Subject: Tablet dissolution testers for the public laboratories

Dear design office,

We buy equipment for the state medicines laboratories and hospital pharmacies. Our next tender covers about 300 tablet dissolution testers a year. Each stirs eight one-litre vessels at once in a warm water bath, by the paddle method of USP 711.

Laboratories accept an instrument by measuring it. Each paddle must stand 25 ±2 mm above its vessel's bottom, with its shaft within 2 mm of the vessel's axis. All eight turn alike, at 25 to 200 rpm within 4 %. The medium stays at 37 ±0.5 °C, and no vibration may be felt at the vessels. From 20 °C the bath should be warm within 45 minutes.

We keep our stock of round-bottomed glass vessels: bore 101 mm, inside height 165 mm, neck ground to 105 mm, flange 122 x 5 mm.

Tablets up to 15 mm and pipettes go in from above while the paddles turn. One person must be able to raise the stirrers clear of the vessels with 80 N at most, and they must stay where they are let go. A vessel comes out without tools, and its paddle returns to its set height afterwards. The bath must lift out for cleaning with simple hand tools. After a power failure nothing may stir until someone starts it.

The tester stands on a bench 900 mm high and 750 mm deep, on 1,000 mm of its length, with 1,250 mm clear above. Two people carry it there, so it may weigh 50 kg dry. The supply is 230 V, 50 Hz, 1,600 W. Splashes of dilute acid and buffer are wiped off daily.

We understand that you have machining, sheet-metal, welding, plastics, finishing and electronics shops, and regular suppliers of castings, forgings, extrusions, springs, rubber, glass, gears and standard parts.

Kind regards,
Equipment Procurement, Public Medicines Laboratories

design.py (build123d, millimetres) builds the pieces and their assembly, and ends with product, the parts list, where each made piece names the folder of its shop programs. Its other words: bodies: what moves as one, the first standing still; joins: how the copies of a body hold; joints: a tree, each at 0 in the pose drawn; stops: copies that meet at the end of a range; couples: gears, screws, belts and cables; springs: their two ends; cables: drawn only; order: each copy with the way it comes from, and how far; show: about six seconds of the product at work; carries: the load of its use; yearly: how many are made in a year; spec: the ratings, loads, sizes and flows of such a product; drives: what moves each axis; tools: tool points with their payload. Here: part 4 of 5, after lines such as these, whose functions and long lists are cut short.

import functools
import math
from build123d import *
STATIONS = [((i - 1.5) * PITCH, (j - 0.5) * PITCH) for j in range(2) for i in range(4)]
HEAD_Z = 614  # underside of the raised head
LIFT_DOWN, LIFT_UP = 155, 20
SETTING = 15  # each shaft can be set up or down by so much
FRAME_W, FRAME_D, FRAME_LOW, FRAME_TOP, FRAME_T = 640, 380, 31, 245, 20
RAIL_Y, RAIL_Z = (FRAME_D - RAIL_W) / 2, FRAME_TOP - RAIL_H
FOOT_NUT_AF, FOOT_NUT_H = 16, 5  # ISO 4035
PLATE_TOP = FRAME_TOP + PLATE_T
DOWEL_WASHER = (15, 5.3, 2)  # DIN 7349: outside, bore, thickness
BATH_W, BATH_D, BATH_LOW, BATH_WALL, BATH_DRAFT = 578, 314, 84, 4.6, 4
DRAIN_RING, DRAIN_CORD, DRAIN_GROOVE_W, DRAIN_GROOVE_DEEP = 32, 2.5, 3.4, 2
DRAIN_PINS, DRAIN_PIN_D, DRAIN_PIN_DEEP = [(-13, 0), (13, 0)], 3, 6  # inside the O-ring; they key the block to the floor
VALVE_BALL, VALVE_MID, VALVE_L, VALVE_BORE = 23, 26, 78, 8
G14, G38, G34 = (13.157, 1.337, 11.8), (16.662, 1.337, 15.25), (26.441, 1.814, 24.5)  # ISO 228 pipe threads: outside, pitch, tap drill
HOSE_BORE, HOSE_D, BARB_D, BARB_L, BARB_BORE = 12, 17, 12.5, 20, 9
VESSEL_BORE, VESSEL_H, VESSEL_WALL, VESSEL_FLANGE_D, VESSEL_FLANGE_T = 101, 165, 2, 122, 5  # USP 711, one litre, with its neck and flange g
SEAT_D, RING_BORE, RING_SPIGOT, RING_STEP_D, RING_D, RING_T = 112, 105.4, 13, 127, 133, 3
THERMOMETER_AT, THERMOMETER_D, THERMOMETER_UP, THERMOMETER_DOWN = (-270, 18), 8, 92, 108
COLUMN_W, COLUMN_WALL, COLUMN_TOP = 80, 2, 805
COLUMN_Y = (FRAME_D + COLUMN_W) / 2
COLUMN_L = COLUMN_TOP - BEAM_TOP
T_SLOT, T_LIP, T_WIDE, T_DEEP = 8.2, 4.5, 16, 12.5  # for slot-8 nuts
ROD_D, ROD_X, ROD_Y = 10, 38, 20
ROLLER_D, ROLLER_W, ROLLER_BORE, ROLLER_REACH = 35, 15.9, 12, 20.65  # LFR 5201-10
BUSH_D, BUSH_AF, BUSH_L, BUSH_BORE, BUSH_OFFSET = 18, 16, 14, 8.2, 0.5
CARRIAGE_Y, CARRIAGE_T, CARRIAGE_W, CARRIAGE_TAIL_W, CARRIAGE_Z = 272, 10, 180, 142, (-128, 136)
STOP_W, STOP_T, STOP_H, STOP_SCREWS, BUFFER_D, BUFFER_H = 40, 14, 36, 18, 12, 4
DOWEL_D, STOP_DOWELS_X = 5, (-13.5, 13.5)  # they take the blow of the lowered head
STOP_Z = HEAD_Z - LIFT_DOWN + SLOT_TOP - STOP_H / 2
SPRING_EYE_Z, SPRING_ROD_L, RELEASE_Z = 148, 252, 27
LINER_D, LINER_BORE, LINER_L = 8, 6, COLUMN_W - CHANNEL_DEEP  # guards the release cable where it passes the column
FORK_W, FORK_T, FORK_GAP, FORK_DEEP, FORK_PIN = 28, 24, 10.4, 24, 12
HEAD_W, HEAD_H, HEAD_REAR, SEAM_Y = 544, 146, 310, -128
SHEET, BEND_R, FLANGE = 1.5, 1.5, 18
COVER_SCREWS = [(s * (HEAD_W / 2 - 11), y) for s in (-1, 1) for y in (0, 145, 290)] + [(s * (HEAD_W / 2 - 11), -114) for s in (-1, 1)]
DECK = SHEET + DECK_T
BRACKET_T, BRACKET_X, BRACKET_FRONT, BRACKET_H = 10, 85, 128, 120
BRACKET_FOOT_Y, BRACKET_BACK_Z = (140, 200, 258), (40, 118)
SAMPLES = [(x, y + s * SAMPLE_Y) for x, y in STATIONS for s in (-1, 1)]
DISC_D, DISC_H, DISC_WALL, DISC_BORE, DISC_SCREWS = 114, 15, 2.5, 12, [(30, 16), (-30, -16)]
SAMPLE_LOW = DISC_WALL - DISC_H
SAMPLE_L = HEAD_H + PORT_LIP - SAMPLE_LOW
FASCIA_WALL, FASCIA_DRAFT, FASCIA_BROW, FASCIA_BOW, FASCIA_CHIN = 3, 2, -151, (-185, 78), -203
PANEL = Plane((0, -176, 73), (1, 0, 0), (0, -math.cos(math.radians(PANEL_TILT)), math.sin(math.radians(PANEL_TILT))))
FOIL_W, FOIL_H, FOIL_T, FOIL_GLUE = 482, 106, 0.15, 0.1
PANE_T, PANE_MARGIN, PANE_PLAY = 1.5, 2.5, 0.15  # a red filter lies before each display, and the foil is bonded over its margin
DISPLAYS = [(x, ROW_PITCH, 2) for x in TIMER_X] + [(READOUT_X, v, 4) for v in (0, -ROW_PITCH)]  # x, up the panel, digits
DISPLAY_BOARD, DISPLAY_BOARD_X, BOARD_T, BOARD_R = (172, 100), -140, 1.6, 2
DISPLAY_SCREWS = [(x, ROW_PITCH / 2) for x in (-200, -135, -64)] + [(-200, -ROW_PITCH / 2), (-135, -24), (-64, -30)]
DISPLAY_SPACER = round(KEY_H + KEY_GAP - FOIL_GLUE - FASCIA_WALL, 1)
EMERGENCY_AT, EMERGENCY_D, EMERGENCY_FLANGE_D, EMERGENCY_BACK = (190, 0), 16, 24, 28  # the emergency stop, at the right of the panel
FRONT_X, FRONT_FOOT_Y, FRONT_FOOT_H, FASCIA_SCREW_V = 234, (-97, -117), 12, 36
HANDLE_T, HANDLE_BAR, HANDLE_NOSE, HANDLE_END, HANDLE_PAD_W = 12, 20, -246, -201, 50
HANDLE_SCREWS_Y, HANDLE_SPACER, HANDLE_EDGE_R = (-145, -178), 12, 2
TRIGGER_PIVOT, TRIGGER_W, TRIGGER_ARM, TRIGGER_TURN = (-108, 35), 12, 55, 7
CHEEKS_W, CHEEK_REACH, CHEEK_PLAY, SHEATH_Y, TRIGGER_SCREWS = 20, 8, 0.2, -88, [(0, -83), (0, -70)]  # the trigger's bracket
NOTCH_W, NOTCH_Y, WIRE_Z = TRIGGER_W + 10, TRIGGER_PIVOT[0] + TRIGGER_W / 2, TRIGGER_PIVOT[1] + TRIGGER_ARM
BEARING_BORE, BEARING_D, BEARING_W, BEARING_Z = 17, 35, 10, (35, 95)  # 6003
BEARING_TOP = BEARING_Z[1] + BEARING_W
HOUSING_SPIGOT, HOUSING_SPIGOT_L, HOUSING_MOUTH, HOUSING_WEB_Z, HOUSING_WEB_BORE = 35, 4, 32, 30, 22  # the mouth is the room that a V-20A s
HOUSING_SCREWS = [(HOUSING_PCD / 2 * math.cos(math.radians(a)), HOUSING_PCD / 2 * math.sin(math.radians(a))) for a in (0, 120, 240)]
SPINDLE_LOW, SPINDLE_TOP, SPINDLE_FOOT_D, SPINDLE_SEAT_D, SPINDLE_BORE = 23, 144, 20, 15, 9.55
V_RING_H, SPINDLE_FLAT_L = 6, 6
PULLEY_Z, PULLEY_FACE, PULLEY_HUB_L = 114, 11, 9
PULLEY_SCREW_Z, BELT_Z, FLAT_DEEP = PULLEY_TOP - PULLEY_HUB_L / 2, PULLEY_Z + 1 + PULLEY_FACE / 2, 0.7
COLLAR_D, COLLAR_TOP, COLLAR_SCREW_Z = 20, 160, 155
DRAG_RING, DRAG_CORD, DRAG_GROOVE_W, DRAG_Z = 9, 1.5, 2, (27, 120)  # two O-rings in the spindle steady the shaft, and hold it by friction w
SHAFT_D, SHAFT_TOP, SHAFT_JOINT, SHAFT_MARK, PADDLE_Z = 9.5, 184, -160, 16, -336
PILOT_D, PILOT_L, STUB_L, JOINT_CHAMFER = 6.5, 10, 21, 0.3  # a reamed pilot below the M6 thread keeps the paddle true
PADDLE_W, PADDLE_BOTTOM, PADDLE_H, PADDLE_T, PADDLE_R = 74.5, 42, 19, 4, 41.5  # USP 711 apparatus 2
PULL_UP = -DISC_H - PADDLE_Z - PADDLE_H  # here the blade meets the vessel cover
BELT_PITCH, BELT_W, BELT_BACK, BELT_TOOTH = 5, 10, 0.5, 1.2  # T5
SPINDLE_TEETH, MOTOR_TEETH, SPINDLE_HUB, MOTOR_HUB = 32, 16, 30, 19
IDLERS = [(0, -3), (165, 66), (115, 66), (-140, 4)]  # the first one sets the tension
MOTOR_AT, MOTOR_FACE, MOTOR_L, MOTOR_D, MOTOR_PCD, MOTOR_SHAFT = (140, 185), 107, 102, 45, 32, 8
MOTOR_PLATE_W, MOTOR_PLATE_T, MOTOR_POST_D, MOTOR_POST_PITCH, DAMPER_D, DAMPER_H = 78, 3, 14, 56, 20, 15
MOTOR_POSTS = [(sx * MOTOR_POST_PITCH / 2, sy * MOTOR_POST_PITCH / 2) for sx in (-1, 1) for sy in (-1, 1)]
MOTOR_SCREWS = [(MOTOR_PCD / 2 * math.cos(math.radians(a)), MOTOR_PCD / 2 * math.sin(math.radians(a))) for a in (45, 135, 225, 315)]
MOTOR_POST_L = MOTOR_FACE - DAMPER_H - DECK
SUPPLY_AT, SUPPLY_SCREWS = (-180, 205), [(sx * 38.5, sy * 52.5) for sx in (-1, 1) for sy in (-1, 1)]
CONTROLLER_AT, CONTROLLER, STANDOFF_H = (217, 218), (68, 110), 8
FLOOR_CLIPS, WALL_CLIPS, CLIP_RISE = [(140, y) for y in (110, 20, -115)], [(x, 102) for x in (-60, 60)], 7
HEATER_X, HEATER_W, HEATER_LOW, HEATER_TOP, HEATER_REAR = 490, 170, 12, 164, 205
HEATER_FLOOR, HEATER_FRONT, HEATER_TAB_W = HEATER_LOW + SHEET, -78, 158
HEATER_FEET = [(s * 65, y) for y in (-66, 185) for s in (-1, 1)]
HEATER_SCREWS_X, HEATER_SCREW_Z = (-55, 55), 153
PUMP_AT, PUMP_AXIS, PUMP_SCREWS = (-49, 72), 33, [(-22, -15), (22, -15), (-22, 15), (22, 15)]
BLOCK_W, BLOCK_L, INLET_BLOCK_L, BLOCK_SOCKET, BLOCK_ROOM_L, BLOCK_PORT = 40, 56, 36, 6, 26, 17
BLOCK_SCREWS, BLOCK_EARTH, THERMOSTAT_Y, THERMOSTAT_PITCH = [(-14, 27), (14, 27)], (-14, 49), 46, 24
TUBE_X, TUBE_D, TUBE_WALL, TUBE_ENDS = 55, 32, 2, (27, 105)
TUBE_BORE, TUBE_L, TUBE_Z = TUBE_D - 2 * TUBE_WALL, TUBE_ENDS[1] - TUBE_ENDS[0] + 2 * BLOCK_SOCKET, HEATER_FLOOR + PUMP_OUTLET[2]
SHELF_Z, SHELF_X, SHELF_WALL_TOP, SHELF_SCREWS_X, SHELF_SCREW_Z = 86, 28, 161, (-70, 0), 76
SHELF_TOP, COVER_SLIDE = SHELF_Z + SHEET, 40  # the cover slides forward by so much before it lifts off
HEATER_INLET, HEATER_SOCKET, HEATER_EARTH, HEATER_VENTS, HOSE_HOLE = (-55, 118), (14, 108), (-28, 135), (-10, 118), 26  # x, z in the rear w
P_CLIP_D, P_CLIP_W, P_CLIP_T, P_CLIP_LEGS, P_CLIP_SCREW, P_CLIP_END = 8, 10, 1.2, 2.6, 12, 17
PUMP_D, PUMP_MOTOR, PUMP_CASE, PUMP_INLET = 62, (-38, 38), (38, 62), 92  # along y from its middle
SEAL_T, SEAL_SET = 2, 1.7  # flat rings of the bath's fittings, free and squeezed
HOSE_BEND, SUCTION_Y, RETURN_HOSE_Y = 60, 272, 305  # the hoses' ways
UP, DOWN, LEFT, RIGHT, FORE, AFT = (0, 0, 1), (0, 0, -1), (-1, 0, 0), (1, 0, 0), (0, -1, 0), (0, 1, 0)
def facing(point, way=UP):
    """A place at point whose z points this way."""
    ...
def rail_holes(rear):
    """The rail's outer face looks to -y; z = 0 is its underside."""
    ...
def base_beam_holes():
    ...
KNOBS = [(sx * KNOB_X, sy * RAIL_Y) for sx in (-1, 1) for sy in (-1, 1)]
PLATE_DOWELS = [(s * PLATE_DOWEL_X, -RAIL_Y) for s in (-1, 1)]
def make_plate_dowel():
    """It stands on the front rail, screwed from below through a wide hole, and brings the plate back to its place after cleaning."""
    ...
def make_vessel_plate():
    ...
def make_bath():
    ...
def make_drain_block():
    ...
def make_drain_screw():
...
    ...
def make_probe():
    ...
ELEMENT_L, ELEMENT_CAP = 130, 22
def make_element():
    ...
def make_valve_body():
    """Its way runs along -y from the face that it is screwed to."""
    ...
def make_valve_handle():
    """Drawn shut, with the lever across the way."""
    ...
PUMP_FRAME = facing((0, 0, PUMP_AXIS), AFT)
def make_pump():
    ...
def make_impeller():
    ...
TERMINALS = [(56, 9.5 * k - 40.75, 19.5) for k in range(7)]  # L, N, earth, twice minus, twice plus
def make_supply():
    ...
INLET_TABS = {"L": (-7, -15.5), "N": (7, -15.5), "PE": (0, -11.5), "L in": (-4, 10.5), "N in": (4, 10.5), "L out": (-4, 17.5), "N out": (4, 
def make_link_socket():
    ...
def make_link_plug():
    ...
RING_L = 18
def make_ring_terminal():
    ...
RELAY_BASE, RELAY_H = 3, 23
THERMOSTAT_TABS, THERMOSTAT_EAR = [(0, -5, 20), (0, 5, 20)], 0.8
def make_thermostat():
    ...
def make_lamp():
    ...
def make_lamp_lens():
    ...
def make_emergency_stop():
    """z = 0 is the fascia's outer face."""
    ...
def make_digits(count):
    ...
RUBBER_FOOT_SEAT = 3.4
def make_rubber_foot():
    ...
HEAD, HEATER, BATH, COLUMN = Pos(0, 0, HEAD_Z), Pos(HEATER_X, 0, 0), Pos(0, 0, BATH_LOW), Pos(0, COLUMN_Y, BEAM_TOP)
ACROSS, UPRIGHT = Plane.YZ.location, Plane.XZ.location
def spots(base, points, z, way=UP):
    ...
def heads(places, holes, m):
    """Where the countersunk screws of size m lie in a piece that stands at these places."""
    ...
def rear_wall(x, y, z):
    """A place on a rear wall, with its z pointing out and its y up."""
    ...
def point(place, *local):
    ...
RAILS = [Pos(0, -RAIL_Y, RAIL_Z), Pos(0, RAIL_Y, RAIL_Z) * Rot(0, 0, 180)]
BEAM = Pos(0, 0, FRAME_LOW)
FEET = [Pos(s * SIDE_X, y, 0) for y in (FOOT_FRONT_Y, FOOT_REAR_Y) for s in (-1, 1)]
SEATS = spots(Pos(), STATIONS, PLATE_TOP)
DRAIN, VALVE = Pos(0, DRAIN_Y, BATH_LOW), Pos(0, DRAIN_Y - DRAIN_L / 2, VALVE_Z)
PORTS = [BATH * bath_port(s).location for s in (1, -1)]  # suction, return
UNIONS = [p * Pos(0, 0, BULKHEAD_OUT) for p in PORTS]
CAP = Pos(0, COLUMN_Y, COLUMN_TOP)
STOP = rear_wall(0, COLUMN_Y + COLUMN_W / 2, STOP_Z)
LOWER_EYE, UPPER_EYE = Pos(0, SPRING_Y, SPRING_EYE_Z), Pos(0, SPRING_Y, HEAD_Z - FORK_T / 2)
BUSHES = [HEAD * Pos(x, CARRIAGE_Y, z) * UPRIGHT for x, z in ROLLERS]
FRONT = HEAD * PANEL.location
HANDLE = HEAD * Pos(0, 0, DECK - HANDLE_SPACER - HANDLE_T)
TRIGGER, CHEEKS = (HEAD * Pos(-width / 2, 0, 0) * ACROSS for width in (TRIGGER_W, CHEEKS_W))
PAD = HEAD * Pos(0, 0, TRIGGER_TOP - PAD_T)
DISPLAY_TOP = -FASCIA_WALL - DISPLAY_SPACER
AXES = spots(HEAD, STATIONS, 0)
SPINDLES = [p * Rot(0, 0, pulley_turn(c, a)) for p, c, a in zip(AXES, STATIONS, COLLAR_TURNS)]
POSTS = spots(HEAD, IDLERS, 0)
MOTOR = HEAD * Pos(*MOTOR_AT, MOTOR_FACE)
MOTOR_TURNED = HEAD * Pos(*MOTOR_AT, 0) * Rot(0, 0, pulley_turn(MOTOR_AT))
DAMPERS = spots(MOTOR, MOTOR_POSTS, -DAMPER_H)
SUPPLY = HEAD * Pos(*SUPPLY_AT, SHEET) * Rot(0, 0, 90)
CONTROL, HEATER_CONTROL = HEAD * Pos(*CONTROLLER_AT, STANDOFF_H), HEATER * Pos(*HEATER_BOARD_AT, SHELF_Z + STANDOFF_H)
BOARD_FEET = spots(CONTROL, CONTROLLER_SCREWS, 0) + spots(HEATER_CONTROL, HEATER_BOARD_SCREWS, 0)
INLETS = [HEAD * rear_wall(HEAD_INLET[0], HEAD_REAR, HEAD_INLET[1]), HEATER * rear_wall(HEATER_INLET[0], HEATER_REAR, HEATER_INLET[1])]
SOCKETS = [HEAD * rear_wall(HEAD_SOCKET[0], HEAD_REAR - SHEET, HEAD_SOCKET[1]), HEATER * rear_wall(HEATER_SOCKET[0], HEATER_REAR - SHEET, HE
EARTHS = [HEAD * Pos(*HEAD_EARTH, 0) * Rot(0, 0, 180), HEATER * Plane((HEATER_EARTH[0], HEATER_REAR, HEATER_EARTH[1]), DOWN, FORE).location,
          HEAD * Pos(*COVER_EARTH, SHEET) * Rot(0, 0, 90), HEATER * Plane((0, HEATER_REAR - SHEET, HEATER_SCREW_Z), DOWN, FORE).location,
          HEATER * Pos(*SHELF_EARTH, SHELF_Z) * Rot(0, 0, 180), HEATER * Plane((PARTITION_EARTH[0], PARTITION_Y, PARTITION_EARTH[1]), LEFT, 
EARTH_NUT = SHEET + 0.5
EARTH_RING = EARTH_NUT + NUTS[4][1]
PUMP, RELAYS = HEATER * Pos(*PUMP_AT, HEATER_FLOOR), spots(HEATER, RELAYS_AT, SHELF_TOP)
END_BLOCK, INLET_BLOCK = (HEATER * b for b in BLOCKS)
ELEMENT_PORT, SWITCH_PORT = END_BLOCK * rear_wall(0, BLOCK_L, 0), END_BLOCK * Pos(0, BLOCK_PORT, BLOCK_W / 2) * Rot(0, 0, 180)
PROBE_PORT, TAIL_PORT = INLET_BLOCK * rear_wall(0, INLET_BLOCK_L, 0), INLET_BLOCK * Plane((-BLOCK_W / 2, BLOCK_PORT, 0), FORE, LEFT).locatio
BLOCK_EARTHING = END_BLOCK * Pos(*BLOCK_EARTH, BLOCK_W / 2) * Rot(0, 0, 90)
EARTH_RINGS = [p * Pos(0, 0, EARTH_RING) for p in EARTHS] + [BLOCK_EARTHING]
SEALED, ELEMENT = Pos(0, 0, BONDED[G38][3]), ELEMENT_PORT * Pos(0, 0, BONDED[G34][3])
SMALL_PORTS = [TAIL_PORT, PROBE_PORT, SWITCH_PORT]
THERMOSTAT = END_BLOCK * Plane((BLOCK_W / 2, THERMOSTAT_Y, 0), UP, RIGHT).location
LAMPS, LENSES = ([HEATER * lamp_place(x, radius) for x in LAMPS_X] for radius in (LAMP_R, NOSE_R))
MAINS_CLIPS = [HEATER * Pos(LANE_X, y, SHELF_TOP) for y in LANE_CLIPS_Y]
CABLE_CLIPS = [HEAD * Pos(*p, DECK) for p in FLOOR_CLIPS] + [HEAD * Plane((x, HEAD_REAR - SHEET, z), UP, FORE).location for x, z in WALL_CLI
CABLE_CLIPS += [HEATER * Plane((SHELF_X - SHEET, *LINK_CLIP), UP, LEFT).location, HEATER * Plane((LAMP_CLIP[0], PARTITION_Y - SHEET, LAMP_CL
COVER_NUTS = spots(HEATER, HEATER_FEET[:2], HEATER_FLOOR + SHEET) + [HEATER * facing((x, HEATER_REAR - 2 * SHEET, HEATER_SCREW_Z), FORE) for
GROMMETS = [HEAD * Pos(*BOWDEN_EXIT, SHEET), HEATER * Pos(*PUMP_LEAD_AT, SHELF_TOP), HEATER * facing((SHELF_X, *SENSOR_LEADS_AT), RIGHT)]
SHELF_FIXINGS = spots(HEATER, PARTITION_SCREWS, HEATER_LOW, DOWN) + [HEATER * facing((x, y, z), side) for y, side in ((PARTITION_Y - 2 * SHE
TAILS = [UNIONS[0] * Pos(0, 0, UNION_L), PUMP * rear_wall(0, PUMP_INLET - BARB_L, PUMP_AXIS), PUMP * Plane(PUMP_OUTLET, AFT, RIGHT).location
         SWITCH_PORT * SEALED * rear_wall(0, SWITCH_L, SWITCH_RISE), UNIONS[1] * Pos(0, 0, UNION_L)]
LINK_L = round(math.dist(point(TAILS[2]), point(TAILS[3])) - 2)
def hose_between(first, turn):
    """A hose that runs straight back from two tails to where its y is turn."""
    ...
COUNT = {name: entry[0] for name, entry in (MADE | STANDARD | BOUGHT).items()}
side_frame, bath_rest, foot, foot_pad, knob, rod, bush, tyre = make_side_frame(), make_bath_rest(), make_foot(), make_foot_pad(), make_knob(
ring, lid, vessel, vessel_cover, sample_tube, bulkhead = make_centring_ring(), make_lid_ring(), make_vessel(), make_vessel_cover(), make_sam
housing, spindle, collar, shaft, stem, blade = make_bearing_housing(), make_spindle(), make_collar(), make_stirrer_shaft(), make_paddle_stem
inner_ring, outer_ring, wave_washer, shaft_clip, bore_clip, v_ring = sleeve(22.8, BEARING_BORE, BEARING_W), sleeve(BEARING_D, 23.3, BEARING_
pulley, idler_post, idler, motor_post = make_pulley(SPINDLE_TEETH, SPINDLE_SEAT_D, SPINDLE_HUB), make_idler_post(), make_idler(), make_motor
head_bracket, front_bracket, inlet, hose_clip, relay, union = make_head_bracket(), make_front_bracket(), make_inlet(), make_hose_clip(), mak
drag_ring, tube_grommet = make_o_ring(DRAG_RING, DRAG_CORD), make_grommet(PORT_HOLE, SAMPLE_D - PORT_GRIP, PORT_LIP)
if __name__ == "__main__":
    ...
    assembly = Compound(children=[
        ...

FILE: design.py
        *[p * Pos(0, 0, FRAME_LOW - FOOT_NUT_H) * standard("Foot nut") for p in FEET],  # Foot nut
        Pos(0, 0, FRAME_TOP) * make_vessel_plate(),  # Vessel plate-1
        *[p * make_plate_dowel() for p in spots(Pos(), PLATE_DOWELS, FRAME_TOP)],  # Plate dowel
        *[p * sleeve(*DOWEL_WASHER) for p in spots(Pos(), PLATE_DOWELS, RAIL_Z, DOWN)],  # Dowel washer
        *[p * standard("Dowel screw") for p in spots(Pos(), PLATE_DOWELS, RAIL_Z - DOWEL_WASHER[2], DOWN)],  # Dowel screw
        *[p * knob for p in spots(Pos(), KNOBS, PLATE_TOP)],  # Plate knob
        *[p * ring for p in SEATS],  # Centring ring
        *[p * Pos(0, 0, RING_T) * vessel for p in SEATS],  # Vessel
        *[p * lid for p in SEATS],  # Lid ring

        Pos(*THERMOMETER_AT, PLATE_TOP) * make_thermometer_holder(),  # Thermometer holder-1
        Pos(*THERMOMETER_AT, PLATE_TOP) * make_thermometer(),  # Thermometer-1
        BATH * make_bath(),  # Bath-1
        DRAIN * make_drain_block(),  # Drain block-1
        DRAIN * Pos(0, 0, DRAIN_CORD / 2 - DRAIN_GROOVE_DEEP) * make_o_ring(DRAIN_RING, DRAIN_CORD),  # Drain O-ring-1
        *[p * standard("Drain pin") for p in spots(DRAIN, DRAIN_PINS, -DRAIN_PIN_DEEP)],  # Drain pin
        DRAIN * Pos(0, 0, BATH_WALL) * make_drain_screw(),  # Drain screw-1
        VALVE * make_valve_body(),  # Drain valve-1
        VALVE * Pos(0, -VALVE_MID, 0) * make_valve_handle(),  # Valve handle-1
        *[p * bulkhead for p in PORTS],  # Bath fitting
        *[p * Pos(0, 0, -BATH_WALL - SEAL_T) * sleeve(27, 17, SEAL_T) for p in PORTS],  # Fitting gasket
        *[p * nut(22, G38[0], 6) for p in PORTS],  # Fitting nut
        *[p * sleeve(16, 10, SEAL_T) for p in UNIONS],  # Union gasket
        *[p * union for p in UNIONS],  # Hose union
        COLUMN * make_column(),  # Column-1
        *[p * standard("Column screw") for p in heads([BEAM], base_beam_holes(), 8)],  # Column screw
        *[p * standard("Column rail screw") for p in heads(RAILS[1:], rail_holes(True), 5)],  # Column rail screw
        *[COLUMN * Pos(s * ROD_X, ROD_Y, 0) * rod for s in (-1, 1)],  # Guide rod
        CAP * make_column_cap(),  # Column cap-1
        *[p * standard("Cap screw") for p in heads([CAP], column_cap_holes(), 8)],  # Cap screw
        STOP * make_stop_block(),  # Stop block-1
        *[p * standard("Stop screw") for p in heads([STOP], stop_block_holes(), 6)],  # Stop screw
        *[STOP * facing((x, 0, STOP_T), DOWN) * standard("Stop pin") for x in STOP_DOWELS_X],  # Stop pin
        *[STOP * Pos(0, s * STOP_SCREWS / 2, -T_LIP) * Rot(0, 0, s * 90) * make_slot_nut() for s in (-1, 1)],  # Slot nut
        Pos(*point(STOP, 0, -STOP_H / 2, STOP_T / 2)) * turned([(0, -BUFFER_H), (BUFFER_D / 2 - 1, -BUFFER_H), (BUFFER_D / 2, 0), (0, 0)]),  # Buffer-1
        LOWER_EYE * UPRIGHT * make_spring_foot(),  # Spring foot-1
        LOWER_EYE * make_spring_rod(),  # Gas spring rod-1
        UPPER_EYE * make_spring_tube(),  # Gas spring tube-1
        UPPER_EYE * make_spring_lug(),  # Spring lug-1
        *[p * facing((-FORK_W / 2, 0, 0), RIGHT) * standard("Spring pin") for p in (LOWER_EYE, UPPER_EYE)],  # Spring pin
        *[p * standard("Lug screw") for p in spots(HEAD, LUG_HOLES, DECK)],  # Lug screw
        HEAD * Pos(0, CARRIAGE_Y + CARRIAGE_T, 0) * UPRIGHT * make_carriage_plate(),  # Carriage plate-1
        *[p * bush for p in BUSHES],  # Eccentric bush
        *[p * Pos(0, 0, BUSH_L) * sleeve(19, ROLLER_BORE, ROLLER_W) for p in BUSHES],  # Roller ring
        *[p * Pos(0, 0, BUSH_L) * tyre for p in BUSHES],  # Roller
        *[p * Pos(0, BUSH_OFFSET, BUSH_L + ROLLER_W) * standard("Roller washer") for p in BUSHES],  # Roller washer
        *[p * Pos(0, BUSH_OFFSET, BUSH_L + ROLLER_W + WASHERS[8][2]) * standard("Roller screw") for p in BUSHES],  # Roller screw
        *[HEAD * Pos(s * BRACKET_X - BRACKET_T / 2, 0, 0) * ACROSS * head_bracket for s in (-1, 1)],  # Head bracket
        *[HEAD * facing((s * BRACKET_X, CARRIAGE_Y + CARRIAGE_T, z), AFT) * standard("Carriage screw") for s in (-1, 1) for z in BRACKET_BACK_Z],  # Carriage screw
        *[p * standard("Bracket screw") for p in spots(HEAD, BRACKET_SCREWS, 0, DOWN)],  # Bracket screw
        HEAD * Pos(0, 0, SHEET) * make_drive_plate(),  # Drive plate-1
        HEAD * make_head_tray(),  # Head tray-1
        HEAD * make_head_cover(),  # Head cover-1
        *[p * standard("Head cover nut") for p in spots(HEAD, COVER_SCREWS, 2 * SHEET)],  # Head cover nut
        *[p * standard("Head cover screw") for p in spots(HEAD, COVER_SCREWS, 0, DOWN)],  # Head cover screw
        *[p * sample_tube for p in spots(HEAD, SAMPLES, SAMPLE_LOW)],  # Sample tube
        *[p * tube_grommet for p in spots(HEAD, SAMPLES, HEAD_H)],  # Tube grommet
        *[p * vessel_cover for p in AXES],  # Vessel cover
        *[p * standard("Vessel cover screw") for p in spots(HEAD, TAPPED_IN_DECK[3], -DISC_WALL, DOWN)],  # Vessel cover screw
        HEAD * make_fascia(),  # Fascia-1
        FRONT * Pos(0, 0, FOIL_GLUE) * make_key_foil(),  # Key foil-1
        *[HEAD * Pos(s * FRONT_X - BRACKET_T / 2, 0, 0) * ACROSS * front_bracket for s in (-1, 1)],  # Front bracket
        *[p * standard("Fascia screw") for p in spots(FRONT, FASCIA_SCREWS, 0)],  # Fascia screw
        *[p * standard("Front washer") for p in spots(HEAD, FRONT_SCREWS, DECK + FRONT_FOOT_H)],  # Front washer
        *[p * standard("Front screw") for p in spots(HEAD, FRONT_SCREWS, DECK + FRONT_FOOT_H + WASHERS[5][2])],  # Front screw
        FRONT * Pos(DISPLAY_BOARD_X, 0, DISPLAY_TOP - BOARD_T) * make_display_board(),  # Display board-1
        *[FRONT * Pos(x, v, DISPLAY_TOP) * make_digits(n) for x, v, n in DISPLAYS[:3]],  # Timer display
        *[FRONT * Pos(x, v, DISPLAY_TOP) * make_digits(n) for x, v, n in DISPLAYS[3:]],  # Readout display
        *[FRONT * Pos(x, v, -PANE_T) * make_timer_window() for x, v, _ in DISPLAYS[:3]],  # Timer window
        *[FRONT * Pos(x, v, -PANE_T) * make_readout_window() for x, v, _ in DISPLAYS[3:]],  # Readout window
        *[p * standard("Display screw") for p in spots(FRONT, DISPLAY_SCREWS, 0)],  # Display screw
        *[p * sleeve(6, 3.2, DISPLAY_SPACER) for p in spots(FRONT, DISPLAY_SCREWS, DISPLAY_TOP)],  # Display spacer
        *[p * standard("Display nut") for p in spots(FRONT, DISPLAY_SCREWS, DISPLAY_TOP - BOARD_T, DOWN)],  # Display nut
        FRONT * Pos(*EMERGENCY_AT, 0) * make_emergency_stop(),  # Emergency stop-1
        FRONT * facing((*EMERGENCY_AT, -FASCIA_WALL), DOWN) * nut(20, EMERGENCY_D, 3),  # Emergency stop nut-1
        HANDLE * make_handle(),  # Handle-1
        *[p * sleeve(10, 5.3, HANDLE_SPACER) for p in spots(HANDLE, HANDLE_SCREWS, HANDLE_T)],  # Handle spacer
        *[p * standard("Handle screw") for p in heads([HANDLE], handle_holes(), 5)],  # Handle screw
        TRIGGER * make_trigger(),  # Trigger-1
        PAD * make_thumb_pad(),  # Thumb pad-1
        *[p * standard("Pad screw") for p in heads([PAD], pad_holes(), 3)],  # Pad screw
        HEAD * Plane((0, NOTCH_Y - TRIGGER_W, WIRE_Z), UP, FORE).location * make_nipple(),  # Cable nipple-1
        CHEEKS * make_trigger_bracket(),  # Trigger bracket-1
        HEAD * RETURN_PLACE * make_trigger_spring(),  # Trigger spring-1
        CHEEKS * Pos(*TRIGGER_PIVOT, 0) * standard("Trigger pin"),  # Trigger pin-1
        *[p * standard("Trigger screw") for p in spots(HEAD, TRIGGER_SCREWS, 0, DOWN)],  # Trigger screw
        *[p * make_grommet(10, 7) for p in GROMMETS],  # Grommet
        facing((0, COLUMN_Y + COLUMN_W / 2, SPRING_EYE_Z + RELEASE_Z), FORE) * make_cable_liner(),  # Cable liner-1
        *[p * make_cable_clip() for p in CABLE_CLIPS],  # Cable clip
        *[p * housing for p in AXES],  # Bearing housing
        *[p * standard("Housing screw") for p in spots(HEAD, around(STATIONS, HOUSING_SCREWS), 0, DOWN)],  # Housing screw
        *[p * spindle for p in SPINDLES],  # Spindle
        *[p * Pos(0, 0, z) * inner_ring for z in BEARING_Z for p in AXES],  # Spindle bearing inner
        *[p * Pos(0, 0, z) * outer_ring for z in BEARING_Z for p in AXES],  # Spindle bearing outer
        *[p * Pos(0, 0, BEARING_Z[0] + BEARING_W) * make_inner_spacer() for p in AXES],  # Inner spacer
        *[p * Pos(0, 0, BEARING_Z[0] + BEARING_W) * make_outer_spacer() for p in AXES],  # Outer spacer
        *[p * Pos(0, 0, BEARING_TOP) * shaft_clip for p in AXES],  # Shaft circlip
        *[p * Pos(0, 0, BEARING_TOP) * Rot(0, 0, 90) * wave_washer for p in AXES],  # Wave washer
        *[p * Pos(0, 0, CLIP_Z) * bore_clip for p in AXES],  # Bore circlip
        *[p * Pos(0, 0, HOUSING_WEB_Z - V_RING_H) * v_ring for p in AXES],  # V-ring
        *[p * Pos(0, 0, PULLEY_Z) * pulley for p in SPINDLES],  # Spindle pulley
        *[p * facing((SPINDLE_SEAT_D / 2 - FLAT_DEEP + 8, 0, PULLEY_SCREW_Z), RIGHT) * standard("Pulley set screw") for p in SPINDLES],  # Pulley set screw
        *[p * collar for p in SPINDLES],  # Collar
        *[p * Pos(0, 0, z) * drag_ring for z in DRAG_Z for p in AXES],  # Drag O-ring
        *[p * facing((SHAFT_D / 2 - FLAT_DEEP + 6, 0, COLLAR_SCREW_Z), RIGHT) * standard("Shaft set screw") for p in SPINDLES],  # Shaft set screw
        *[p * shaft for p in SPINDLES],  # Stirrer shaft
        *[p * stem for p in AXES],  # Paddle stem
        *[p * Pos(0, PADDLE_T / 2, PADDLE_Z) * UPRIGHT * blade for p in AXES],  # Paddle blade
        *[p * idler_post for p in POSTS],  # Idler post
        *[p * standard("Idler post washer") for p in spots(HEAD, IDLERS, 0, DOWN)],  # Idler post washer
        *[p * standard("Idler post screw") for p in spots(HEAD, IDLERS, -WASHERS[6][2], DOWN)],  # Idler post screw
        *[p * Pos(0, 0, IDLER_SEAT_Z) * sleeve(12.5, 8, 7) for p in POSTS],  # Idler bearing inner
        *[p * Pos(0, 0, IDLER_SEAT_Z) * sleeve(22, 13.1, 7) for p in POSTS],  # Idler bearing outer
        *[p * Pos(0, 0, BELT_Z) * idler for p in POSTS],  # Idler
        *[p * Pos(0, 0, IDLER_SEAT_Z + 7) * standard("Idler washer") for p in POSTS],  # Idler washer
        *[p * Pos(0, 0, IDLER_SEAT_Z + 7 + WASHERS[5][2]) * standard("Idler screw") for p in POSTS],  # Idler screw
        HEAD * Pos(0, 0, BELT_Z - BELT_W / 2) * make_belt(),  # Belt-1
        *[p * Pos(0, 0, -MOTOR_POST_L) * motor_post for p in DAMPERS],  # Motor post
        *[p * standard("Motor post screw") for p in spots(MOTOR, MOTOR_POSTS, -MOTOR_FACE, DOWN)],  # Motor post screw
        *[p * make_damper_foot() for p in DAMPERS],  # Damper foot
        *[p * make_damper_rubber() for p in DAMPERS],  # Damper
        *[p * make_damper_head() for p in DAMPERS],  # Damper head
        MOTOR * make_motor_plate(),  # Motor plate-1
        *[p * standard("Damper screw") for p in spots(MOTOR, MOTOR_POSTS, MOTOR_PLATE_T)],  # Damper screw
        *[p * standard("Motor screw") for p in spots(MOTOR, MOTOR_SCREWS, MOTOR_PLATE_T)],  # Motor screw
        MOTOR * make_gear_motor(),  # Gear motor-1
        MOTOR_TURNED * Pos(0, 0, MOTOR_FACE) * make_motor_shaft(),  # Motor shaft-1
        MOTOR_TURNED * Pos(0, 0, PULLEY_Z) * make_pulley(MOTOR_TEETH, MOTOR_SHAFT, MOTOR_HUB),  # Motor pulley-1
        MOTOR_TURNED * facing((MOTOR_SHAFT / 2 - FLAT_DEEP + 6, 0, PULLEY_SCREW_Z), RIGHT) * standard("Motor set screw"),  # Motor set screw-1
        SUPPLY * make_supply(),  # Power supply-1
        *[p * standard("Supply screw") for p in spots(HEAD, around([SUPPLY_AT], SUPPLY_SCREWS), 0, DOWN)],  # Supply screw
        CONTROL * make_controller_board(),  # Controller board-1
        HEATER_CONTROL * make_heater_board(),  # Heater board-1
        *[p * Pos(0, 0, -STANDOFF_H) * standard("Standoff") for p in BOARD_FEET],  # Standoff
        *[p * Pos(0, 0, BOARD_T) * standard("Board screw") for p in BOARD_FEET],  # Board screw
        *[p * inlet for p in INLETS],  # Mains inlet
        *[p * make_link_socket() for p in SOCKETS],  # Link socket
        *[p * Pos(0, 0, SHEET) * nut(18, 16, 2) for p in SOCKETS],  # Socket nut
        *[p * make_link_plug() for p in SOCKETS],  # Link plug
        *[p * standard("Earth stud") for p in EARTHS],  # Earth stud
        *[p * Pos(0, 0, SHEET) * sleeve(8, 4.3, EARTH_NUT - SHEET) for p in EARTHS],  # Earth washer
        *[p * Pos(0, 0, z) * standard("Earth nut") for p in EARTHS for z in (EARTH_NUT, EARTH_RING + 0.8)],  # Earth nut
        *[p * make_ring_terminal() for p in EARTH_RINGS],  # Earth terminal
        BLOCK_EARTHING * Pos(0, 0, 0.8) * standard("Earth screw"),  # Earth screw-1
        HEATER * make_heater_chassis(),  # Heater chassis-1
        HEATER * make_heater_cover(),  # Heater cover-1
        HEATER * make_partition(),  # Partition-1
        HEATER * make_shelf(),  # Shelf-1
        *[p * facing((0, 0, -2 * SHEET), DOWN) * standard("Shelf nut") for p in SHELF_FIXINGS],  # Shelf nut
        *[p * standard("Shelf screw") for p in SHELF_FIXINGS],  # Shelf screw
        *[p * standard("Heater nut") for p in COVER_NUTS + spots(HEATER, HEATER_FEET[2:], HEATER_FLOOR)],  # Heater nut
        *[HEATER * facing((x, HEATER_REAR, HEATER_SCREW_Z), AFT) * standard("Heater cover screw") for x in HEATER_SCREWS_X],  # Heater cover screw
        *[p * make_rubber_foot() for p in spots(HEATER, HEATER_FEET, HEATER_LOW)],  # Heater foot
        *[p * standard("Heater foot screw") for p in spots(HEATER, HEATER_FEET, HEATER_LOW - RUBBER_FOOT_SEAT, DOWN)],  # Heater foot screw
        *[p * make_lamp() for p in LAMPS],  # Lamp
        *[p * make_lamp_lens() for p in LENSES],  # Lamp lens
        *[p * make_p_clip() for p in MAINS_CLIPS],  # Mains clip
        *[p * standard("Clip stud") for p in spots(HEATER, CLIP_STUDS, SHELF_Z)],  # Clip stud
        *[p * standard("Clip washer") for p in spots(HEATER, CLIP_STUDS, SHELF_TOP + P_CLIP_LEGS)],  # Clip washer
        *[p * standard("Clip nut") for p in spots(HEATER, CLIP_STUDS, SHELF_TOP + P_CLIP_LEGS + WASHERS[4][2])],  # Clip nut
        *[HEATER * rear_wall(x, HEATER_REAR, z) * make_grommet(HOSE_HOLE, HOSE_D + 1) for x, z in HOSE_WAYS],  # Hose grommet
        PUMP * make_pump(),  # Pump-1
        PUMP * PUMP_FRAME * make_impeller(),  # Impeller-1
        *[p * standard("Pump screw") for p in spots(PUMP, PUMP_SCREWS, -SHEET, DOWN)],  # Pump screw
        END_BLOCK * make_end_block(),  # End block-1
        INLET_BLOCK * make_inlet_block(),  # Inlet block-1
        *[p * make_pillar() for p in spots(HEATER, BLOCK_FEET, HEATER_FLOOR)],  # Pillar
        HEATER * facing((TUBE_X, TUBE_ENDS[0] - BLOCK_SOCKET, TUBE_Z), AFT) * make_heating_tube(),  # Heating tube-1
        *[p * standard("Block screw") for p in spots(HEATER, BLOCK_FEET, HEATER_LOW, DOWN)],  # Block screw
        ELEMENT_PORT * make_seal_ring(G34),  # Large seal-1
        ELEMENT_PORT * make_seal_lip(G34),  # Large seal lip-1
        *[p * make_seal_ring(G38) for p in SMALL_PORTS],  # Small seal
        *[p * make_seal_lip(G38) for p in SMALL_PORTS],  # Small seal lip
        ELEMENT * make_element(),  # Heating element-1
        SWITCH_PORT * SEALED * make_flow_switch(),  # Flow switch-1
        TAIL_PORT * SEALED * make_hose_tail(),  # Hose tail-1
        PROBE_PORT * SEALED * make_probe(),  # Temperature probe-1
        THERMOSTAT * make_thermostat(),  # Thermostat-1
        *[THERMOSTAT * Pos(s * THERMOSTAT_PITCH / 2, 0, THERMOSTAT_EAR) * standard("Thermostat screw") for s in (-1, 1)],  # Thermostat screw
        *[p * relay for p in RELAYS],  # Relay
        *[p * standard("Relay stud") for p in spots(HEATER, RELAY_SCREWS, SHELF_Z)],  # Relay stud
        *[p * standard("Relay nut") for p in spots(HEATER, RELAY_SCREWS, SHELF_TOP + RELAY_BASE)],  # Relay nut
        Pos() * hose_between(0, SUCTION_Y),  # Suction hose-1
        TAILS[2] * Pos(0, 0, 1) * sleeve(HOSE_D, HOSE_BORE, LINK_L),  # Link hose-1
        Pos() * hose_between(4, RETURN_HOSE_Y),  # Return hose-1
        *[p * Pos(0, 0, 5) * Rot(0, 0, 90) * hose_clip for p in TAILS],  # Hose clip
    ])


# ================================================================ what moves, and how it goes together
def every(*names):
    return [f"{name}-{k + 1}" for name in names for k in range(COUNT[name])]


def some(name, first, last=None):
    return [f"{name}-{k}" for k in range(first, (last or first) + 1)]


def pairs(first, second, how):
    """Joins two lists of copies one to one, or all of the first to a single one."""
    return [[a, second[k % len(second)], how] for k, a in enumerate(first)]


def put(copies, way=UP, travel=30, **more):
    return {"put": copies, "from": list(way), "travel": travel, **more}


def group(name, steps, way, travel):
    return [{"group": name, "steps": steps}, put(["@" + name], way, travel)]


def hinge(name, on, at, axis, **more):
    return {"name": name, "type": "hinge", "on": on, "moves": name, "at": list(at), "axis": list(axis), **more}


def slide(name, on, at, **more):
    return hinge(name, on, at, UP, **more) | {"type": "slide"}


EIGHT, FOUR = range(1, len(STATIONS) + 1), range(1, 5)
OUT, IN = tuple(PANEL.z_dir), tuple(-PANEL.z_dir)


def bearing(k, level):
    return [f"Spindle bearing {ring}-{k + level * len(STATIONS)}" for ring in ("inner", "outer")]


def drag_rings(k):
    return [f"Drag O-ring-{k + level * len(STATIONS)}" for level in (0, 1)]


def toward(place, local=UP):
    return tuple(Vector(point(place, *local)) - place.position)


BODIES = {
    "frame": every("Base beam"),
    "head": every("Gas spring tube", "Spring lug", "Lug screw", "Carriage plate", "Eccentric bush", "Roller ring", "Roller washer", "Roller screw", "Head bracket", "Carriage screw", "Bracket screw",
                  "Drive plate", "Head tray", "Head cover", "Head cover nut", "Head cover screw", "Sample tube", "Tube grommet", "Vessel cover", "Vessel cover screw", "Fascia", "Key foil", "Front bracket", "Fascia screw",
                  "Front washer", "Front screw", "Display board", "Timer display", "Readout display", "Display screw", "Display spacer", "Display nut", "Handle", "Handle spacer", "Handle screw",
                  "Trigger bracket", "Trigger spring", "Trigger pin", "Trigger screw", "Bearing housing", "Housing screw", "Spindle bearing outer", "Outer spacer", "Wave washer", "Bore circlip",
                  "Idler post", "Idler post washer", "Idler post screw", "Idler bearing inner", "Idler washer", "Idler screw", "Belt", "Motor post", "Motor post screw", "Damper foot", "Damper", "Damper head",
                  "Motor plate", "Damper screw", "Motor screw", "Gear motor", "Power supply", "Supply screw", "Controller board", "Timer window", "Readout window", "Emergency stop", "Emergency stop nut")
    + ["Spring pin-2", "Grommet-1", "Mains inlet-1", "Link socket-1", "Socket nut-1", "Link plug-1"] + some("Standoff", 1, 4) + some("Board screw", 1, 4) + some("Cable clip", 1, 5)
    + [f"Earth {name}-{k}" for name in ("stud", "washer", "terminal") for k in (1, 3)] + some("Earth nut", 1, 2) + some("Earth nut", 5, 6),
    "motor": every("Motor shaft", "Motor pulley", "Motor set screw"), "trigger": every("Trigger", "Thumb pad", "Pad screw", "Cable nipple"), "drain": every("Valve handle"), "pump": every("Impeller"),
    **{f"spindle {k}": [f"{name}-{k}" for name in ("Spindle", "Inner spacer", "Shaft circlip", "V-ring", "Spindle pulley", "Pulley set screw")]
       + [bearing(k, level)[0] for level in (0, 1)] + drag_rings(k) for k in EIGHT},
    **{f"stirrer {k}": [f"{name}-{k}" for name in ("Stirrer shaft", "Paddle stem", "Paddle blade")] for k in EIGHT}, **{f"collar {k}": [f"Collar-{k}", f"Shaft set screw-{k}"] for k in EIGHT},
    **{f"idler {k}": [f"Idler-{k}", f"Idler bearing outer-{k}"] for k in FOUR}, **{f"roller {k}": [f"Roller-{k}"] for k in FOUR}}

# The lift moves only while the trigger is pressed: its wire opens the lock valve in the gas spring, whose inside is left out
# Feet, eccentric bushes, tension idler and the vessel plate's dowels are set once and screwed tight; they are not listed as joints
JOINTS = [
    {"name": "lift", "type": "slide", "on": "frame", "moves": "head", "at": [0, COLUMN_Y + ROD_Y, HEAD_Z], "axis": list(UP), "range": [-LIFT_DOWN, LIFT_UP], "holds_by": every("Gas spring tube", "Gas spring rod")},
    hinge("motor", "head", point(MOTOR), UP), *[hinge(f"spindle {k}", "head", point(AXES[k - 1], 0, 0, BELT_Z), UP) for k in EIGHT],
    *[slide(f"stirrer {k}", f"spindle {k}", point(AXES[k - 1], 0, 0, BELT_Z), range=[0, PULL_UP], holds_by=[f"Drag O-ring-{k}", f"Stirrer shaft-{k}"]) for k in EIGHT],
    *[slide(f"collar {k}", f"stirrer {k}", point(AXES[k - 1], 0, 0, COLLAR_SCREW_Z), range=[-SETTING, SETTING], after={f"stirrer {k}": 2 * SETTING},
            holds_by=[f"Shaft set screw-{k}", f"Stirrer shaft-{k}"]) for k in EIGHT],
    *[hinge(f"idler {k}", "head", point(POSTS[k - 1], 0, 0, BELT_Z), UP) for k in FOUR], *[hinge(f"roller {k}", "head", point(BUSHES[k - 1], 0, 0, BUSH_L + ROLLER_W / 2), AFT) for k in FOUR],
    hinge("trigger", "head", point(HEAD, 0, *TRIGGER_PIVOT), RIGHT, range=[0, TRIGGER_TURN]),
    hinge("drain", "frame", point(VALVE, 0, -VALVE_MID, 0), UP, range=[0, 90], holds_by=every("Valve handle", "Drain valve")), hinge("pump", "frame", point(PUMP, 0, PUMP_CASE[0], PUMP_AXIS), AFT)]

# Of the joins called press, the V-rings are stretched on, and the nuts, studs and standoffs in sheet are self-clinching
# Set screws, roller screws and idler screws are locked with thread adhesive, and the drain valve's thread is sealed with PTFE tape
# The paddles' threads are given a food-grade PTFE paste against galling
JOINS = (pairs(every("Centring ring"), every("Vessel plate"), "snap") + pairs(every("Thermometer holder"), every("Vessel plate"), "glue") + pairs(every("Lid ring"), every("Centring ring"), "snap")
         + pairs(every("Thermometer"), every("Thermometer holder"), "rests") + [["Bath-1", rest, "rests"] for rest in every("Bath rail", "Bath rest")]
         + pairs(every("Spring pin"), every("Spring foot", "Spring lug"), "press") + pairs(every("Buffer"), every("Stop block"), "glue") + pairs(every("Trigger pin"), every("Trigger bracket"), "press")
         + pairs(every("Head cover nut") + some("Earth stud", 3), every("Head cover"), "press") + pairs(some("Standoff", 1, 4) + some("Earth stud", 1), every("Head tray"), "press")
         + pairs(some("Heater nut", 1, 4) + some("Earth stud", 4), every("Heater cover"), "press")
         + pairs(some("Heater nut", 5, 6) + some("Earth stud", 2), every("Heater chassis"), "press") + pairs(some("Shelf nut", 1, 4) + some("Earth stud", 6), every("Partition"), "press")
         + pairs(some("Shelf nut", 5, 6) + some("Standoff", 5, 8) + every("Relay stud", "Clip stud") + some("Earth stud", 5), every("Shelf"), "press") + pairs(some("Grommet", 2, 3), every("Shelf"), "snap")
         + pairs(every("Stop pin"), every("Stop block"), "press") + pairs(every("Drain pin"), every("Drain block"), "press")
         + pairs(every("Tube grommet"), every("Head cover"), "snap") + [[tube, f"Vessel cover-{k // 2 + 1}", "glue"] for k, tube in enumerate(every("Sample tube"))]
         + pairs(every("Guide rod"), every("Column"), "glue") + pairs(every("Timer window", "Readout window"), every("Key foil"), "glue")
         + pairs(some("Cable clip", 1, 3), every("Drive plate"), "glue") + pairs(some("Cable clip", 4, 5), every("Head tray"), "glue") + pairs(every("Cable liner"), every("Column"), "glue")
         + pairs(every("Hose grommet"), every("Heater chassis"), "snap") + pairs(every("Key foil", "Display screw"), every("Fascia"), "glue") + pairs(every("Timer display", "Readout display"), every("Display board"), "solder")
         + pairs(every("Mains inlet"), every("Head tray", "Heater chassis"), "snap") + pairs(every("Lamp lens"), every("Heater cover"), "snap") + pairs(some("Grommet", 1), every("Head tray"), "snap")
         + pairs(every("Lamp"), every("Partition"), "snap") + pairs(some("Cable clip", 6, 7), every("Shelf", "Partition"), "glue")
         + pairs(every("Spindle bearing inner", "V-ring"), every("Spindle"), "press") + pairs(every("Idler bearing outer"), every("Idler"), "snap") + pairs(every("Paddle blade"), every("Paddle stem"), "weld")
         + pairs(every("Shaft circlip"), every("Spindle"), "snap") + pairs(every("Bore circlip"), every("Bearing housing"), "snap") + pairs(every("End block", "Inlet block"), every("Heating tube"), "braze"))
HOSES, TAIL_COPIES = every("Suction hose", "Link hose", "Return hose"), ["Hose union-1", "Pump-1", "Pump-1", "Hose tail-1", "Flow switch-1", "Hose union-2"]
JOINS += [join for k, tail in enumerate(TAIL_COPIES) for join in ([f"Hose clip-{k + 1}", HOSES[k // 2], "clamp"], [HOSES[k // 2], tail, "clamp"])]


def roller_steps(first):
    return [put(some("Eccentric bush", first, first + 1), FORE, 5), *[put([f"Roller ring-{k}", f"Roller-{k}"], FORE, 20) for k in (first, first + 1)],
            put(some("Roller washer", first, first + 1), FORE, 5), put(some("Roller screw", first, first + 1), FORE, 45)]


def cartridge(k):
    rotor = [put(some("Spindle", k)), *[put([ring], end) for ring, end in zip(drag_rings(k), (DOWN, UP))],
             put(bearing(k, 0), UP, 115), put(some("Inner spacer", k) + some("Outer spacer", k), UP, 105), put(bearing(k, 1), UP, 55), put(some("Shaft circlip", k), UP, 45)]
    return group(f"cartridge {k}", [put(some("Bearing housing", k)), *group(f"rotor {k}", rotor, UP, 95), put(some("Wave washer", k), UP, 45), put(some("Bore circlip", k), UP, 45),
                                    put(some("V-ring", k), DOWN, 30)], UP, 10)


def earth_point(k):
    """The toothed washer bites into bare metal, and the ring tongue lies between two nuts."""
    return [put([copy], toward(EARTHS[k - 1]), 12) for copy in (f"Earth washer-{k}", f"Earth nut-{2 * k - 1}", f"Earth terminal-{k}", f"Earth nut-{2 * k}")]


def small_seal(k):
    return [f"Small seal-{k}", f"Small seal lip-{k}"]


def electrics(k):
    """Inlet, link socket and earth point, the same in head and heater."""
    return [put(some("Mains inlet", k), AFT, 40), put(some("Link socket", k), FORE, 15), put(some("Socket nut", k), AFT, 15), *earth_point(k)]


BATH_STEPS = [
    put(every("Bath")), *group("drain", [put(every("Drain block")), put(every("Drain O-ring", "Drain pin"), UP, 12), put(every("Drain valve", "Valve handle"), FORE, 15)], DOWN, 5), put(every("Drain screw"), UP, 20),
    put(every("Fitting gasket"), tuple(-Vector(toward(PORTS[0]))), 5), put(every("Bath fitting"), tuple(-Vector(toward(PORTS[0]))), 45), put(every("Fitting nut"), toward(PORTS[0]), 40)]
# The bath goes in, and comes out for cleaning, with its drain and fittings sealed: it is lifted with its rear tipped up, and moved back until the valve passes.
BATH_WAY = {"turn": {"at": [0, -690, 200], "axis": list(RIGHT), "angle": 12}, "path": [[0, 34, 0], [0, 0, 110]]}
FRAME_STEPS = [
    put(every("Base beam")), put(every("Side frame")), put(every("Beam screw"), DOWN, 40), put(every("Front rail", "Rear rail")), put(every("Rail screw"), UP, 40),
    put(every("Column"), AFT), put(some("Column screw", 1, 4), DOWN, 45), put(every("Column rail screw"), FORE, 35), put(some("Guide rod", 1), LEFT, 15), put(some("Guide rod", 2), RIGHT, 15),
    put(every("Cable liner"), AFT, LINER_L + 5),
    *group("gas spring", [put(every("Gas spring rod", "Gas spring tube")), put(every("Spring foot"), DOWN), put(every("Spring lug")), put(every("Spring pin"), RIGHT)], UP, COLUMN_L + 5),
    put(some("Column screw", 5), DOWN, 45),
    *[step for k in FOUR for step in group(f"foot {k}", [put([f"Foot-{k}", f"Foot pad-{k}"]), put(some("Foot nut", k), UP, 25)], DOWN, 25)],
    put(every("Bath rail", "Bath rest"), UP, 50), put(some("Bath rail screw", 1, 3), AFT, 25), put(some("Bath rail screw", 4, 9), FORE, 25),
    {"group": "bath", "steps": BATH_STEPS}, {"put": ["@bath"], **BATH_WAY}, put(every("Union gasket"), toward(PORTS[0]), 5), put(every("Hose union"), toward(PORTS[0]), 12),
    put(every("Plate dowel"), UP, 10), *group("plate", [put(every("Vessel plate")), put(every("Centring ring", "Thermometer holder"), UP, 16)], UP, 10)]
DRIVE_STEPS = [
    *[step for k in EIGHT for step in cartridge(k)], put(every("Housing screw"), DOWN, 20), put(every("Spindle pulley"), UP, 35),
    *[put(some("Pulley set screw", k), toward(SPINDLES[k - 1], RIGHT), 10) for k in EIGHT], put(every("Idler post")), put(every("Idler post washer"), DOWN, 5), put(every("Idler post screw"), DOWN, 25),
    put(every("Motor post")), put(every("Motor post screw"), DOWN, 20),
    *[put([f"{name}-{k}" for name in ("Damper foot", "Damper", "Damper head")], UP, 15) for k in FOUR],
    *group("gear motor", [put(every("Gear motor", "Motor shaft")), put(every("Motor plate"), UP, 35), put(every("Motor screw"), UP, 15), put(every("Motor pulley"), UP, 25),
                          put(every("Motor set screw"), toward(MOTOR_TURNED, RIGHT), 10)], UP, MOTOR_L + 10),
    put(every("Damper screw"), UP, 10), {"put": every("Belt"), "in_place": "threaded"},  # the endless belt is laid slack round the pulleys; the idlers follow, and the first one tensions it
    *[step for k in FOUR for step in group(f"idler wheel {k}", [put(some("Idler", k)), put([f"Idler bearing inner-{k}", f"Idler bearing outer-{k}"], DOWN, 15)], UP, 15)],
    put(every("Idler washer"), UP, 10), put(every("Idler screw"), UP, 15)]
HEAD_STEPS = [
    put(every("Head tray")), put(some("Standoff", 1, 4) + some("Earth stud", 1), DOWN, 15), put(some("Grommet", 1), UP, 8), put(every("Drive plate")),
    *group("carriage", [put(every("Carriage plate")), put(every("Head bracket"), FORE), put(every("Carriage screw"), AFT, 25), *roller_steps(3)], UP, 140),
    put(every("Bracket screw"), DOWN, 25), *roller_steps(1), *DRIVE_STEPS,
    put(every("Power supply")), put(every("Supply screw"), DOWN, 8), *electrics(1), put(every("Controller board"), UP, 15), put(some("Board screw", 1, 4), UP, 10),
    put(some("Cable clip", 1, 3), UP, 10), put(some("Cable clip", 4, 5), FORE, 5), put(every("Trigger bracket")), put(every("Trigger screw"), DOWN, 25), put(every("Trigger spring"), FORE, 25),
    *group("trigger", [put(every("Trigger")), put(every("Thumb pad"), UP, 5), put(every("Pad screw"), UP, 10)], FORE, 35), put(every("Trigger pin"), RIGHT, 25), put(every("Cable nipple"), FORE, 10)]
FRONT_STEPS = [
    put(every("Fascia")), put(every("Front bracket"), AFT, 70), put(every("Fascia screw", "Display screw"), OUT, 20), put(every("Display spacer"), IN, 15),
    *group("display", [put(every("Display board")), put(every("Timer display", "Readout display"), OUT, 10)], IN, 15), put(every("Display nut"), IN, 10),
    put(every("Timer window", "Readout window"), OUT, 10), put(every("Key foil"), OUT, 10),
    put(every("Emergency stop"), OUT, 35), put(every("Emergency stop nut"), IN, 30),
    put(every("Handle spacer"), DOWN, 15), put(every("Handle"), DOWN, 10), put(every("Handle screw"), DOWN, 40)]
WATER_STEPS = [
    put(every("Heating tube")), put(every("End block"), FORE, 10), put(every("Inlet block"), AFT, 10), put(every("Pillar"), DOWN, 10),
    put(every("Large seal", "Large seal lip"), FORE, 5), put(every("Heating element"), FORE, ELEMENT_L + 5), put(small_seal(1), LEFT, 5), put(every("Hose tail"), LEFT),
    put(small_seal(2), AFT, 5), put(every("Temperature probe"), AFT), put(small_seal(3), UP, 5), put(every("Flow switch"), UP, 15),
    put(every("Link hose"), LEFT, BARB_L + 5), put(every("Pump", "Impeller"), LEFT, BARB_L + 5)]
SHELF_STEPS = [
    put(every("Shelf")), put(some("Standoff", 5, 8) + every("Relay stud", "Clip stud") + some("Earth stud", 5), DOWN, 15), put(some("Shelf nut", 5, 6), FORE, 5),
    put(some("Grommet", 2), UP, 8), put(some("Grommet", 3), RIGHT, 8), put(some("Cable clip", 6), LEFT, 5), *earth_point(5), *[put(every(name), UP, 12) for name in ("Mains clip", "Clip washer", "Clip nut")],
    put(every("Relay")), put(every("Relay nut")), put(every("Heater board"), UP, 15), put(some("Board screw", 5, 8), UP, 10)]
PARTITION_STEPS = [
    put(every("Partition")), put(some("Shelf nut", 1, 2), UP, 5), put(some("Shelf nut", 3, 4), AFT, 5), put(some("Earth stud", 6), AFT, 15), *earth_point(6),
    put(some("Cable clip", 7), FORE, 5), put(every("Lamp"), toward(LAMPS[0]), 20)]
HEATER_STEPS = [
    put(every("Heater chassis")), put(some("Earth stud", 2), AFT, 15), put(some("Heater nut", 5, 6), UP, 5), put(every("Hose grommet"), AFT, 8),
    *group("water", WATER_STEPS, UP, 160), put(every("Block screw", "Pump screw"), DOWN, 10), put(every("Suction hose", "Return hose"), AFT, 280), {"put": every("Hose clip"), "in_place": "opened"},
    *group("partition", PARTITION_STEPS, FORE, 120), put(some("Shelf screw", 1, 2), DOWN, 10),
    put(every("Thermostat"), LEFT, 5), put(every("Thermostat screw"), LEFT, 10), put(some("Earth terminal", 7), UP, 5), put(every("Earth screw"), UP, 12),
    {"group": "shelf", "steps": SHELF_STEPS}, {"put": ["@shelf"], "path": [[0, -15, 0], [0, 0, 110]]}, put(some("Shelf screw", 3, 4), FORE, 10), put(some("Shelf screw", 5, 6), AFT, 10), *electrics(2),
    {"group": "heater cover", "steps": [put(every("Heater cover")), put(some("Heater nut", 1, 2), UP, 5), put(some("Heater nut", 3, 4), FORE, 5), put(every("Lamp lens"), toward(LENSES[0]), 10),
                                        put(some("Earth stud", 4), AFT, 15), *earth_point(4)]}, {"put": ["@heater cover"], "path": [[0, -COVER_SLIDE, 0], [0, 0, HEATER_TOP]]},
    put(every("Heater cover screw"), AFT, 10), put(every("Heater foot"), DOWN, 5), put(every("Heater foot screw"), DOWN, 20)]
TO_THE_FRONT = [0, -FRAME_D, 0]
ORDER = [
    *FRAME_STEPS, *group("head", HEAD_STEPS, UP, 330), put(every("Lug screw"), UP, 25), put(every("Slot nut"), UP, COLUMN_TOP - STOP_Z + STOP_H),
    *group("stop", [put(every("Stop block")), put(every("Buffer"), DOWN, 5)], AFT, 20), put(every("Stop screw"), AFT), put(every("Stop pin"), AFT, 20),
    *group("front", FRONT_STEPS, FORE, 60), put(every("Front washer"), UP, 5), put(every("Front screw"), UP, 25),
    *group("cover", [put(every("Head cover")), put(every("Head cover nut", "Tube grommet"), UP, 5), put(some("Earth stud", 3), DOWN, 15), *earth_point(3)], UP, 200),
    *[{"put": [f"Head cover screw-{k + 1}" for k, p in enumerate(COVER_SCREWS) if p[0] * s > 0], "path": [[0, 0, -20], [s * 400, 0, 0]]} for s in (-1, 1)], put(every("Column cap")), put(every("Cap screw")),
    *[step for k in reversed(EIGHT) for step in ({"group": f"ports {k}", "steps": [put(some("Vessel cover", k)), put(some("Sample tube", 2 * k - 1, 2 * k), UP, DISC_H)]},
                                                 {"put": [f"@ports {k}"], "path": [[0, 0, -SAMPLE_L - DISC_H], TO_THE_FRONT]})],
    {"put": every("Vessel cover screw"), "path": [[0, 0, -2 * DISC_H], TO_THE_FRONT]},
    *[step for k in EIGHT for step in group(f"shaft {k}", [put(some("Stirrer shaft", k)), put(some("Collar", k), UP, 50), put(some("Shaft set screw", k), toward(SPINDLES[k - 1], RIGHT), 8)], UP, 330)],
    # With the head lowered, the plate is shifted until gauges on two corner shafts enter their rings; only then are dowels and knobs screwed tight.
    put(every("Dowel washer"), DOWN, 5), put(every("Dowel screw"), DOWN, 35), put(every("Plate knob"), UP, 25), put(every("Thermometer"), UP, THERMOMETER_DOWN + 15),
    # Vessels and lid rings go in upright from the front. In use they take the same way, under the parked paddles.
    *[{"put": some(name, first, first + 3), "path": [[0, 0, up], TO_THE_FRONT]} for first in (5, 1) for name, up in (("Vessel", VESSEL_H + 10), ("Lid ring", VESSEL_H))],
    *[step for k in EIGHT for step in ({"group": f"paddle {k}", "steps": [put(some("Paddle stem", k)), put(some("Paddle blade", k), DOWN, 25)]},
                                       {"put": [f"@paddle {k}"], "path": [[0, 0, -STUB_L - 1], [0, -SHAFT_D - 2, 0], [0, 0, STUB_L]]})],
    *HEATER_STEPS, put(every("Link plug"), AFT, 15)]


# ================================================================ wiring
def way(base, *points):
    return [point(base, *p) for p in points]


def leaving(place, at, straight=12):
    """A terminal, and a point straight out from it along the place's z."""
    return way(place, at, (at[0], at[1], at[2] + straight))


def arriving(place, at, straight=12):
    return leaving(place, at, straight)[::-1]


def cable(d, colour, **runs):
    """A cable through these points on each body in turn."""
    stops = [(body, Vector(p)) for body, points in runs.items() for p in points]
    turns = [sum(((b[1] - a[1]).normalized() for a, b in zip(stops[max(k - 1, 0):k + 1], stops[max(k - 1, 0) + 1:k + 2])), Vector()).normalized() for k in range(len(stops))]
    return {"d": d, "finish": f"{colour} rubber", "through": [[body, [round(v, 2) for v in p], [round(v, 3) for v in turn]] for (body, p), turn in zip(stops, turns)]}


def tab(k, name):
    return leaving(INLETS[k], (*INLET_TABS[name], -31), -12)


def plug(board_place, at):
    return arriving(board_place, (*at, BOARD_T + 6), 15)


def earth(k):
    """Wires that meet on a stud have a ring tongue each; these are drawn as one"""
    return way(EARTH_RINGS[k], (RING_L - 1, 0, 2), (RING_L + 12, 0, 3))


def supply_terminal(k):
    return arriving(SUPPLY, TERMINALS[k], 20)


def clipped(clips, aside=0):
    return [p for clip in clips for p in way(clip, *[(aside, y, CLIP_RISE) for y in (12, 0, -12)])]


def inlet_bridges(k, body):
    return [cable(2.4, colour, **{body: tab(k, pole) + tab(k, pole + " in")[::-1]}) for pole, colour in (("L", "brown"), ("N", "blue"))]


RELEASE, SHEATH_END = SPRING_EYE_Z + RELEASE_Z, SHEATH_Y - 7
